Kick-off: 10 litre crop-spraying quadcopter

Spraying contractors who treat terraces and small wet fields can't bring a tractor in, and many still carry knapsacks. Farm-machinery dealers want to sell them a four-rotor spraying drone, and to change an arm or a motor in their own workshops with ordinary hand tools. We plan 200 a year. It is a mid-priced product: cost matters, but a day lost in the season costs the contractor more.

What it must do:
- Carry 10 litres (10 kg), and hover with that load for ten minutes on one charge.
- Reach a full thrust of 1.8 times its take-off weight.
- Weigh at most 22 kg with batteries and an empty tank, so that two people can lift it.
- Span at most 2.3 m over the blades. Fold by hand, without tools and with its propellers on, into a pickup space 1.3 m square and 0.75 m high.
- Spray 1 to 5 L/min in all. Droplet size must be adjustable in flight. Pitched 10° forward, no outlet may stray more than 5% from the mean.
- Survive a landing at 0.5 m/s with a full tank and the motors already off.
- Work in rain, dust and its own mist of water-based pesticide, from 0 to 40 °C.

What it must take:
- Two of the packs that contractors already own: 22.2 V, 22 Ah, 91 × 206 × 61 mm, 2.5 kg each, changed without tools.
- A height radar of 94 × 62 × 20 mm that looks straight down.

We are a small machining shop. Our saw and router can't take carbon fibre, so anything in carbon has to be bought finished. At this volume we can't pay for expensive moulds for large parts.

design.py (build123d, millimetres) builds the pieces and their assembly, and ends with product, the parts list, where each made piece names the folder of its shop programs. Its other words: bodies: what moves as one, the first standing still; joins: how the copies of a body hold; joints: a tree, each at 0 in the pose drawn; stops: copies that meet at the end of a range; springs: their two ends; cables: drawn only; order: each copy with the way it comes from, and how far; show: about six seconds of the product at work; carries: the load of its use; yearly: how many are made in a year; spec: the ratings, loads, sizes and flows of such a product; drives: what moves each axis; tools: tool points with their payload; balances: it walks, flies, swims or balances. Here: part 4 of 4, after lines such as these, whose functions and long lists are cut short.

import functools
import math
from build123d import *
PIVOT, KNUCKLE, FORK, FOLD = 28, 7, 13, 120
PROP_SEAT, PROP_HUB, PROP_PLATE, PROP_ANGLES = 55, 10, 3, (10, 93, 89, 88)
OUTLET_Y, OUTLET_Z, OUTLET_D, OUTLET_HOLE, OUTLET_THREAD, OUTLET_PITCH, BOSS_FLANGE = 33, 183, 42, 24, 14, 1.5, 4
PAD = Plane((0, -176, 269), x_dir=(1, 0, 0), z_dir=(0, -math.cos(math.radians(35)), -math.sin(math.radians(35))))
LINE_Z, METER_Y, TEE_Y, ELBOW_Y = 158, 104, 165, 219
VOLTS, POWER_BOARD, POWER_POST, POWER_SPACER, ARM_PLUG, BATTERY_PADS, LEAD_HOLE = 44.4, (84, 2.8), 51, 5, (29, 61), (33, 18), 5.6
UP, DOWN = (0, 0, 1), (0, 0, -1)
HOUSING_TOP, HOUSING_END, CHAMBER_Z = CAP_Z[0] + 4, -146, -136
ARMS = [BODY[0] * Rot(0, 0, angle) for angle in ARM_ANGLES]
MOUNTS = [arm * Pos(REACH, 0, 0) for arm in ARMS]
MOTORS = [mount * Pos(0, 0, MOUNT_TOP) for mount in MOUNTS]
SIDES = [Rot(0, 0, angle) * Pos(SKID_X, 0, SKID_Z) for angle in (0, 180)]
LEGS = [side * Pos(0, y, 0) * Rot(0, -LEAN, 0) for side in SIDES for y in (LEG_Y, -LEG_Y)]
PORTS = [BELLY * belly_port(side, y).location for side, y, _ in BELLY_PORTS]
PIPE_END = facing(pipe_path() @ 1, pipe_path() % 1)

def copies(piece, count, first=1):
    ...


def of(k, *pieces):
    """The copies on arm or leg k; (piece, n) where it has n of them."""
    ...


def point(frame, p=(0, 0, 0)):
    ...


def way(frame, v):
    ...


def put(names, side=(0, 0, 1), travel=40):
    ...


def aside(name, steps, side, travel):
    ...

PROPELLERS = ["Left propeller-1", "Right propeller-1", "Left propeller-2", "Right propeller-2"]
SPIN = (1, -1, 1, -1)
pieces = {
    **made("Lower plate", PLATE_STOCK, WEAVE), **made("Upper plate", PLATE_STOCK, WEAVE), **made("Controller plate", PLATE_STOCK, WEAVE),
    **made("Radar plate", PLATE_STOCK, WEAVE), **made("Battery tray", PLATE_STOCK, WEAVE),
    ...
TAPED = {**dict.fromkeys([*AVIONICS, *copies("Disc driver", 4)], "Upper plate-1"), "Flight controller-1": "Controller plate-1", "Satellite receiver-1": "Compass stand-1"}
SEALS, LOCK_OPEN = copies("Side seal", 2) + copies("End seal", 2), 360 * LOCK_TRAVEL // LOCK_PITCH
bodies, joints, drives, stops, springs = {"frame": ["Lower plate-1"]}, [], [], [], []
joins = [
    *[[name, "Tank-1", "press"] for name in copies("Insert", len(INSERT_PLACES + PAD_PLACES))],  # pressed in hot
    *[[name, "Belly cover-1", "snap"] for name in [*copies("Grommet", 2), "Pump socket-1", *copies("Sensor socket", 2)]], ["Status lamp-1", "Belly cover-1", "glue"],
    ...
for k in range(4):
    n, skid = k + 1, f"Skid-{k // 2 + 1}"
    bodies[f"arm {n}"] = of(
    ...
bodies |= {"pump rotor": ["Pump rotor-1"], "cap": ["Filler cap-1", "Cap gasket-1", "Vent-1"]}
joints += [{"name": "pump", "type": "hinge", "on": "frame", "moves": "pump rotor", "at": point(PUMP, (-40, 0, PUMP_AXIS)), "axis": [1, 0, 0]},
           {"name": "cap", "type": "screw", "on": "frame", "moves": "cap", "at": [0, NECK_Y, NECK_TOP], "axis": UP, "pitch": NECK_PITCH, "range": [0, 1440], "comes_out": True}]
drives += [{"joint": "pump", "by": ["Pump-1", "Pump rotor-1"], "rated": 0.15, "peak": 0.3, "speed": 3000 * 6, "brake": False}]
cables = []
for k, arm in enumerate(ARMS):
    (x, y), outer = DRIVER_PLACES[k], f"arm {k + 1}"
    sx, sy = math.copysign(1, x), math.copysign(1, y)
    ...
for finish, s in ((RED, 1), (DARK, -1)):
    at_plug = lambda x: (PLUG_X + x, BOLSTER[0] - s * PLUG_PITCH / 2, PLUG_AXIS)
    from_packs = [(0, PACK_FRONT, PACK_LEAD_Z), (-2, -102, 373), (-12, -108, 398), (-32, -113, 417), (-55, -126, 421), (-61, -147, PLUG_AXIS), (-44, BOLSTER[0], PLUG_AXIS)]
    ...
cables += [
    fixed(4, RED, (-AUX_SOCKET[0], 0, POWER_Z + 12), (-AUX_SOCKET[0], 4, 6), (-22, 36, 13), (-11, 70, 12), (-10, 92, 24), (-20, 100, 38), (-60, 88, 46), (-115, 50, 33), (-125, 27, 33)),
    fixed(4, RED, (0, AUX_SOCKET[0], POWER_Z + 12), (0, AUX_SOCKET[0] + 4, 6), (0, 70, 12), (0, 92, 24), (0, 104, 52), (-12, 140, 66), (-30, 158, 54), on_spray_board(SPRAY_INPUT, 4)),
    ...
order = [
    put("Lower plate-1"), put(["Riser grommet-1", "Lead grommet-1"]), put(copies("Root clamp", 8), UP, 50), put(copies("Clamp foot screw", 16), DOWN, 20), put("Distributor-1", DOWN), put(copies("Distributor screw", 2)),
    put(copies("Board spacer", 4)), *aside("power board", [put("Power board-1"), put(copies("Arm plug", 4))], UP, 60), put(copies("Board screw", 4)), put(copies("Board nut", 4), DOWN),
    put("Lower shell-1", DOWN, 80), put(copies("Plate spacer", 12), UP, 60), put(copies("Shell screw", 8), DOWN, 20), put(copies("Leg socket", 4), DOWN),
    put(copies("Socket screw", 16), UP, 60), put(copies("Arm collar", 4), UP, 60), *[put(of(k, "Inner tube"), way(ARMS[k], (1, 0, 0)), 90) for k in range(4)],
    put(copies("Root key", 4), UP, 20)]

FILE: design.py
for first in (0, 2):
    pair, down, out = (first, first + 1), way(LEGS[first], DOWN), way(SIDES[first // 2], (0, 1, 0))
    both = lambda *these: [name for k in pair for name in of(k, *these)]
    order += [put(both("Leg"), down), put(both("Tank clamp"), down, 340)]
    order += [put(of(k, "Socket pinch screw"), way(LEGS[k], (0, 1, 0)), 20) for k in pair]
    order += [put(both("Skid tee"), down), put(f"Skid-{first // 2 + 1}", out, 340), put(both(("Tee screw", 2)), way(LEGS[first], (1, 0, 0)), 20),
              put(of(first, "Foam sleeve"), out, 170), put(of(first + 1, "Foam sleeve"), [-c for c in out], 170)]
for k, arm in enumerate(ARMS):
    n, out, left, right = k + 1, way(arm, (1, 0, 0)), way(arm, (0, 1, 0)), way(arm, (0, -1, 0))
    upper, lower = [[f"Bearing {ring} ring-{2 * k + i}" for ring in ("outer", "inner")] for i in (2, 1)]
    order += [
        put(of(k, "Inner hinge"), out, 60), put(of(k, "Inner key screw"), UP, 20), put(of(k, ("Inner hinge screw", 2)), DOWN, 20), {"put": of(k, "Tie ring"), "in_place": "opened"},
        *aside(f"hinge {n}", [put(of(k, "Outer hinge")), put(f"Pivot bush-{2 * k + 1}"), put(f"Pivot bush-{2 * k + 2}", DOWN)], out, 40),
        put(of(k, "Pivot washer")), put(of(k, "Pivot bolt"), UP, 55), put(of(k, "Pivot spring"), DOWN, 20), put(of(k, "Pivot nut"), DOWN, 20),
        *aside(f"lock {n}", [put(of(k, "Lock barrel")), put(of(k, "Lock knob"), left, 30), put(of(k, "Lock spring"), right, 30), put(of(k, "Lock pin"), right, 40)], left, 30),
        put(of(k, "Outer tube"), out), put(of(k, "Outer key screw"), UP, 20), put(of(k, ("Outer hinge screw", 2)), UP, 20),
        put(of(k, "Motor mount"), out, 50), put(of(k, "Mount key screw"), UP, 20), put(of(k, ("Mount screw", 2)), left, 20),
        put(of(k, "Hose bush"), DOWN, 30), put(of(k, "Phase grommet"), UP, 20),
        *aside(f"motor {n}", [put(of(k, "Motor base")), put(lower, DOWN), put(of(k, "Bearing spacer")), put(of(k, "Wave spring")), put(upper), put(of(k, "Stator core", "Stator winding")),
                              put(of(k, "Motor shaft")), put(of(k, "End washer"), DOWN), put(of(k, "End screw"), DOWN)], UP, 30),
        put(of(k, ("Motor screw", 4)), DOWN),
        *aside(f"controller {n}", [put(of(k, "Speed controller")), put(of(k, "Thermal pad")), put(of(k, ("Phase plug", 3)), [-c for c in out], 20)], DOWN, 40),
        put(of(k, ("Ear screw", 2)), DOWN),
        *aside(f"lamp {n}", [put(of(k, "Lens")), put(of(k, "Lamp board"), [-c for c in out], 20)], out, 30),
        *aside(f"cover {n}", [put(of(k, "Mount cover")), put(of(k, ("Clinch nut", 2)))], DOWN, 30), put(of(k, ("Cover screw", 4)), DOWN, 20),
        *aside(f"stem {n}", [put(of(k, "Atomizer stem")), put(of(k, "Stem bush"))], DOWN, 20), put(of(k, ("Stem screw", 2)), DOWN, 90),
        *aside(f"atomizer {n}", [put(of(k, "Atomizer housing")), put(of(k, "Shaft seal")), put(of(k, "Disc motor", "Disc spindle"), UP, 80),
                                 put(of(k, "Inlet pipe"), [-c for c in out], 20), *[put(of(k, piece), way(MOUNTS[k] * PIPE_END, UP), 20) for piece in ("Jet", "Reducer")],
                                 put(of(k, "Motor ring")), put(of(k, "Atomizer cap")), put(of(k, ("Housing screw", 3))), put(of(k, "Disc"), DOWN, 30), put(of(k, "Disc nut"), DOWN, 20)], DOWN, 40),
        put(of(k, "Neck screw"), left, 30),
        *aside(f"bell {n}", [put(of(k, "Flux ring")), put(of(k, "Magnet ring")), put(of(k, "Motor bell"))], UP, 60), put(of(k, ("Bell screw", 4)))]
order += [
    *aside("upper deck", [put("Upper plate-1"), put("Riser grommet-2"), put(copies("Board spacer", 4, 5)), put("Spray board-1"), put(copies("Board screw", 4, 5)), put(copies("Board nut", 4, 5), DOWN),
                          put(copies("Damper", 4)), put("Compass stand-1"), put(copies("Stand screw", 2), DOWN)], UP, 40),
    put(copies("Clamp pinch screw", 8) + copies("Clamp top screw", 8) + copies("Spacer screw", 8) + copies("Canopy post", 4), UP, 50),
    put("Controller plate-1", UP, 70), put(copies("Foam pad", len(TAPED)), UP, 70), put(list(TAPED), UP, 70), put(SEALS, UP, 70),
    {"put": ["Lead tie-1"], "in_place": "tied"},
    *aside("belly", [put("Belly cover-1"), *[put(name, way(port, UP)) for name, port in zip([*copies("Grommet", 2), "Pump socket-1", *copies("Sensor socket", 2)], PORTS)],
                     put("Status lamp-1")], DOWN, 50),
    put(copies("Belly screw", 4), DOWN),
    *aside("tank", [
        put("Tank-1"), put("Filler neck-1"), put("Outlet boss-1", DOWN, 20),
        put(copies("Insert", 8), DOWN, 110), put(copies("Insert", 6, 9), UP, 110), put(copies("Insert", 4, 15), PAD.z_dir, 30),
        *aside("outlet", [put("Outlet-1"), put("Outlet gasket-1"), put("Strainer-1")], DOWN, 50),
        put("Outlet elbow-1", DOWN, 20), *[put(f"{name}-1", (0, 1, 0), 30) for name in ("Flow meter", "Branch tee", "Stem elbow")],
        put(["Pump-1", "Pump rotor-1"], (0, 1, 0), 100), put(copies("Pump screw", 4), DOWN, 60), put(copies("Radar spacer", 4), DOWN, 30),
        *aside("radar", [put("Radar-1"), put("Radar plate-1"), put(copies("Radar screw", 4))], DOWN, 50), put(copies("Radar plate screw", 4), DOWN),
        put(copies("Tray spacer", 4), UP, 90), put("Battery tray-1", UP, 90), put(copies("Tray screw", 4), UP, 90),
        put(copies("Battery mat", 2), UP, 90), put("Filler basket-1", UP, 50),
        *aside("filler cap", [put("Filler cap-1"), put("Vent-1"), put("Cap gasket-1", DOWN)], UP, 30)], DOWN, 440),
    put(copies("Tank sleeve", 4), DOWN), put(copies("Tank washer", 4), DOWN), put(copies("Wing screw", 4), DOWN, 60),
    *[put(of(k, ("Tank clamp screw", 2)), way(LEGS[k], (0, 1, 0)), 20) for k in range(4)],  # the clamps have found the tank's ears, and are tightened only now
    put("Canopy-1", UP, 110), put(copies("Canopy washer", 4)), put(copies("Canopy screw", 4)),
    put(PROPELLERS), put(copies("Propeller plate", 4)), put(copies("Propeller screw", 16)),
    put("Main fuse-1", UP, 110), *[put(name, (0, 1, 0), 300) for name in copies("Battery", 2)], {"put": copies("Strap", 2), "in_place": "tied"},
    *aside("plugs", [put("Plug holder-1"), put(["Plus plug-1", "Minus plug-1"], (-1, 0, 0), 30)], UP, 30), put(copies("Holder screw", 2), UP, 20)]

every = lambda joint, value: {f"{joint} {n}": value for n in (1, 2, 3, 4)}
product = {
    "name": "Crop-spraying quadcopter, 10 litres", "yearly": 200,
    "pieces": pieces, "bodies": bodies, "joins": joins, "joints": joints, "stops": stops, "springs": springs, "drives": drives, "cables": cables, "order": order,
    "tools": [{"on": "Tank-1", "at": [0, -43, 296], "payload_kg": 10}], "balances": True,
    "carries": [{"on": ["Tank-1"], "newtons": 165}],  # filled to the brim, with the packs, pump and radar
    "show": [{"move": {**{f"rotor {k + 1}": 1800 * s - PROP_ANGLES[k] for k, s in enumerate(SPIN)}, **every("disc", -2520), "pump": 1440}, "seconds": 3, "steady": True},
             {"move": every("lock", LOCK_OPEN), "seconds": 0.6}, {"move": every("fold", FOLD), "seconds": 1.3}, {"move": every("fold", 0), "seconds": 1.2},
             {"move": every("lock", 0), "seconds": 0.6}],
    "spec": {"volts": VOLTS, "flows": [{"of": "water", "bar": 0.02, "in": [0, OUTLET_Y, OUTLET_Z + 20], "out": [0, ELBOW_Y, LINE_Z + 15], "bore": 4},
                                       {"of": "water", "bar": 4, "in": point(MOUNTS[0] * PIPE_END, (0, 0, 18)), "out": point(MOUNTS[0], (-6, 0, HOUSING_END + 2)), "bore": 1}],
             "loads": [{"on": "Motor base-1", "newtons": 140, "way": UP, "at": point(MOTORS[0])}],  # a rotor's full thrust
             "grams": 16500}}
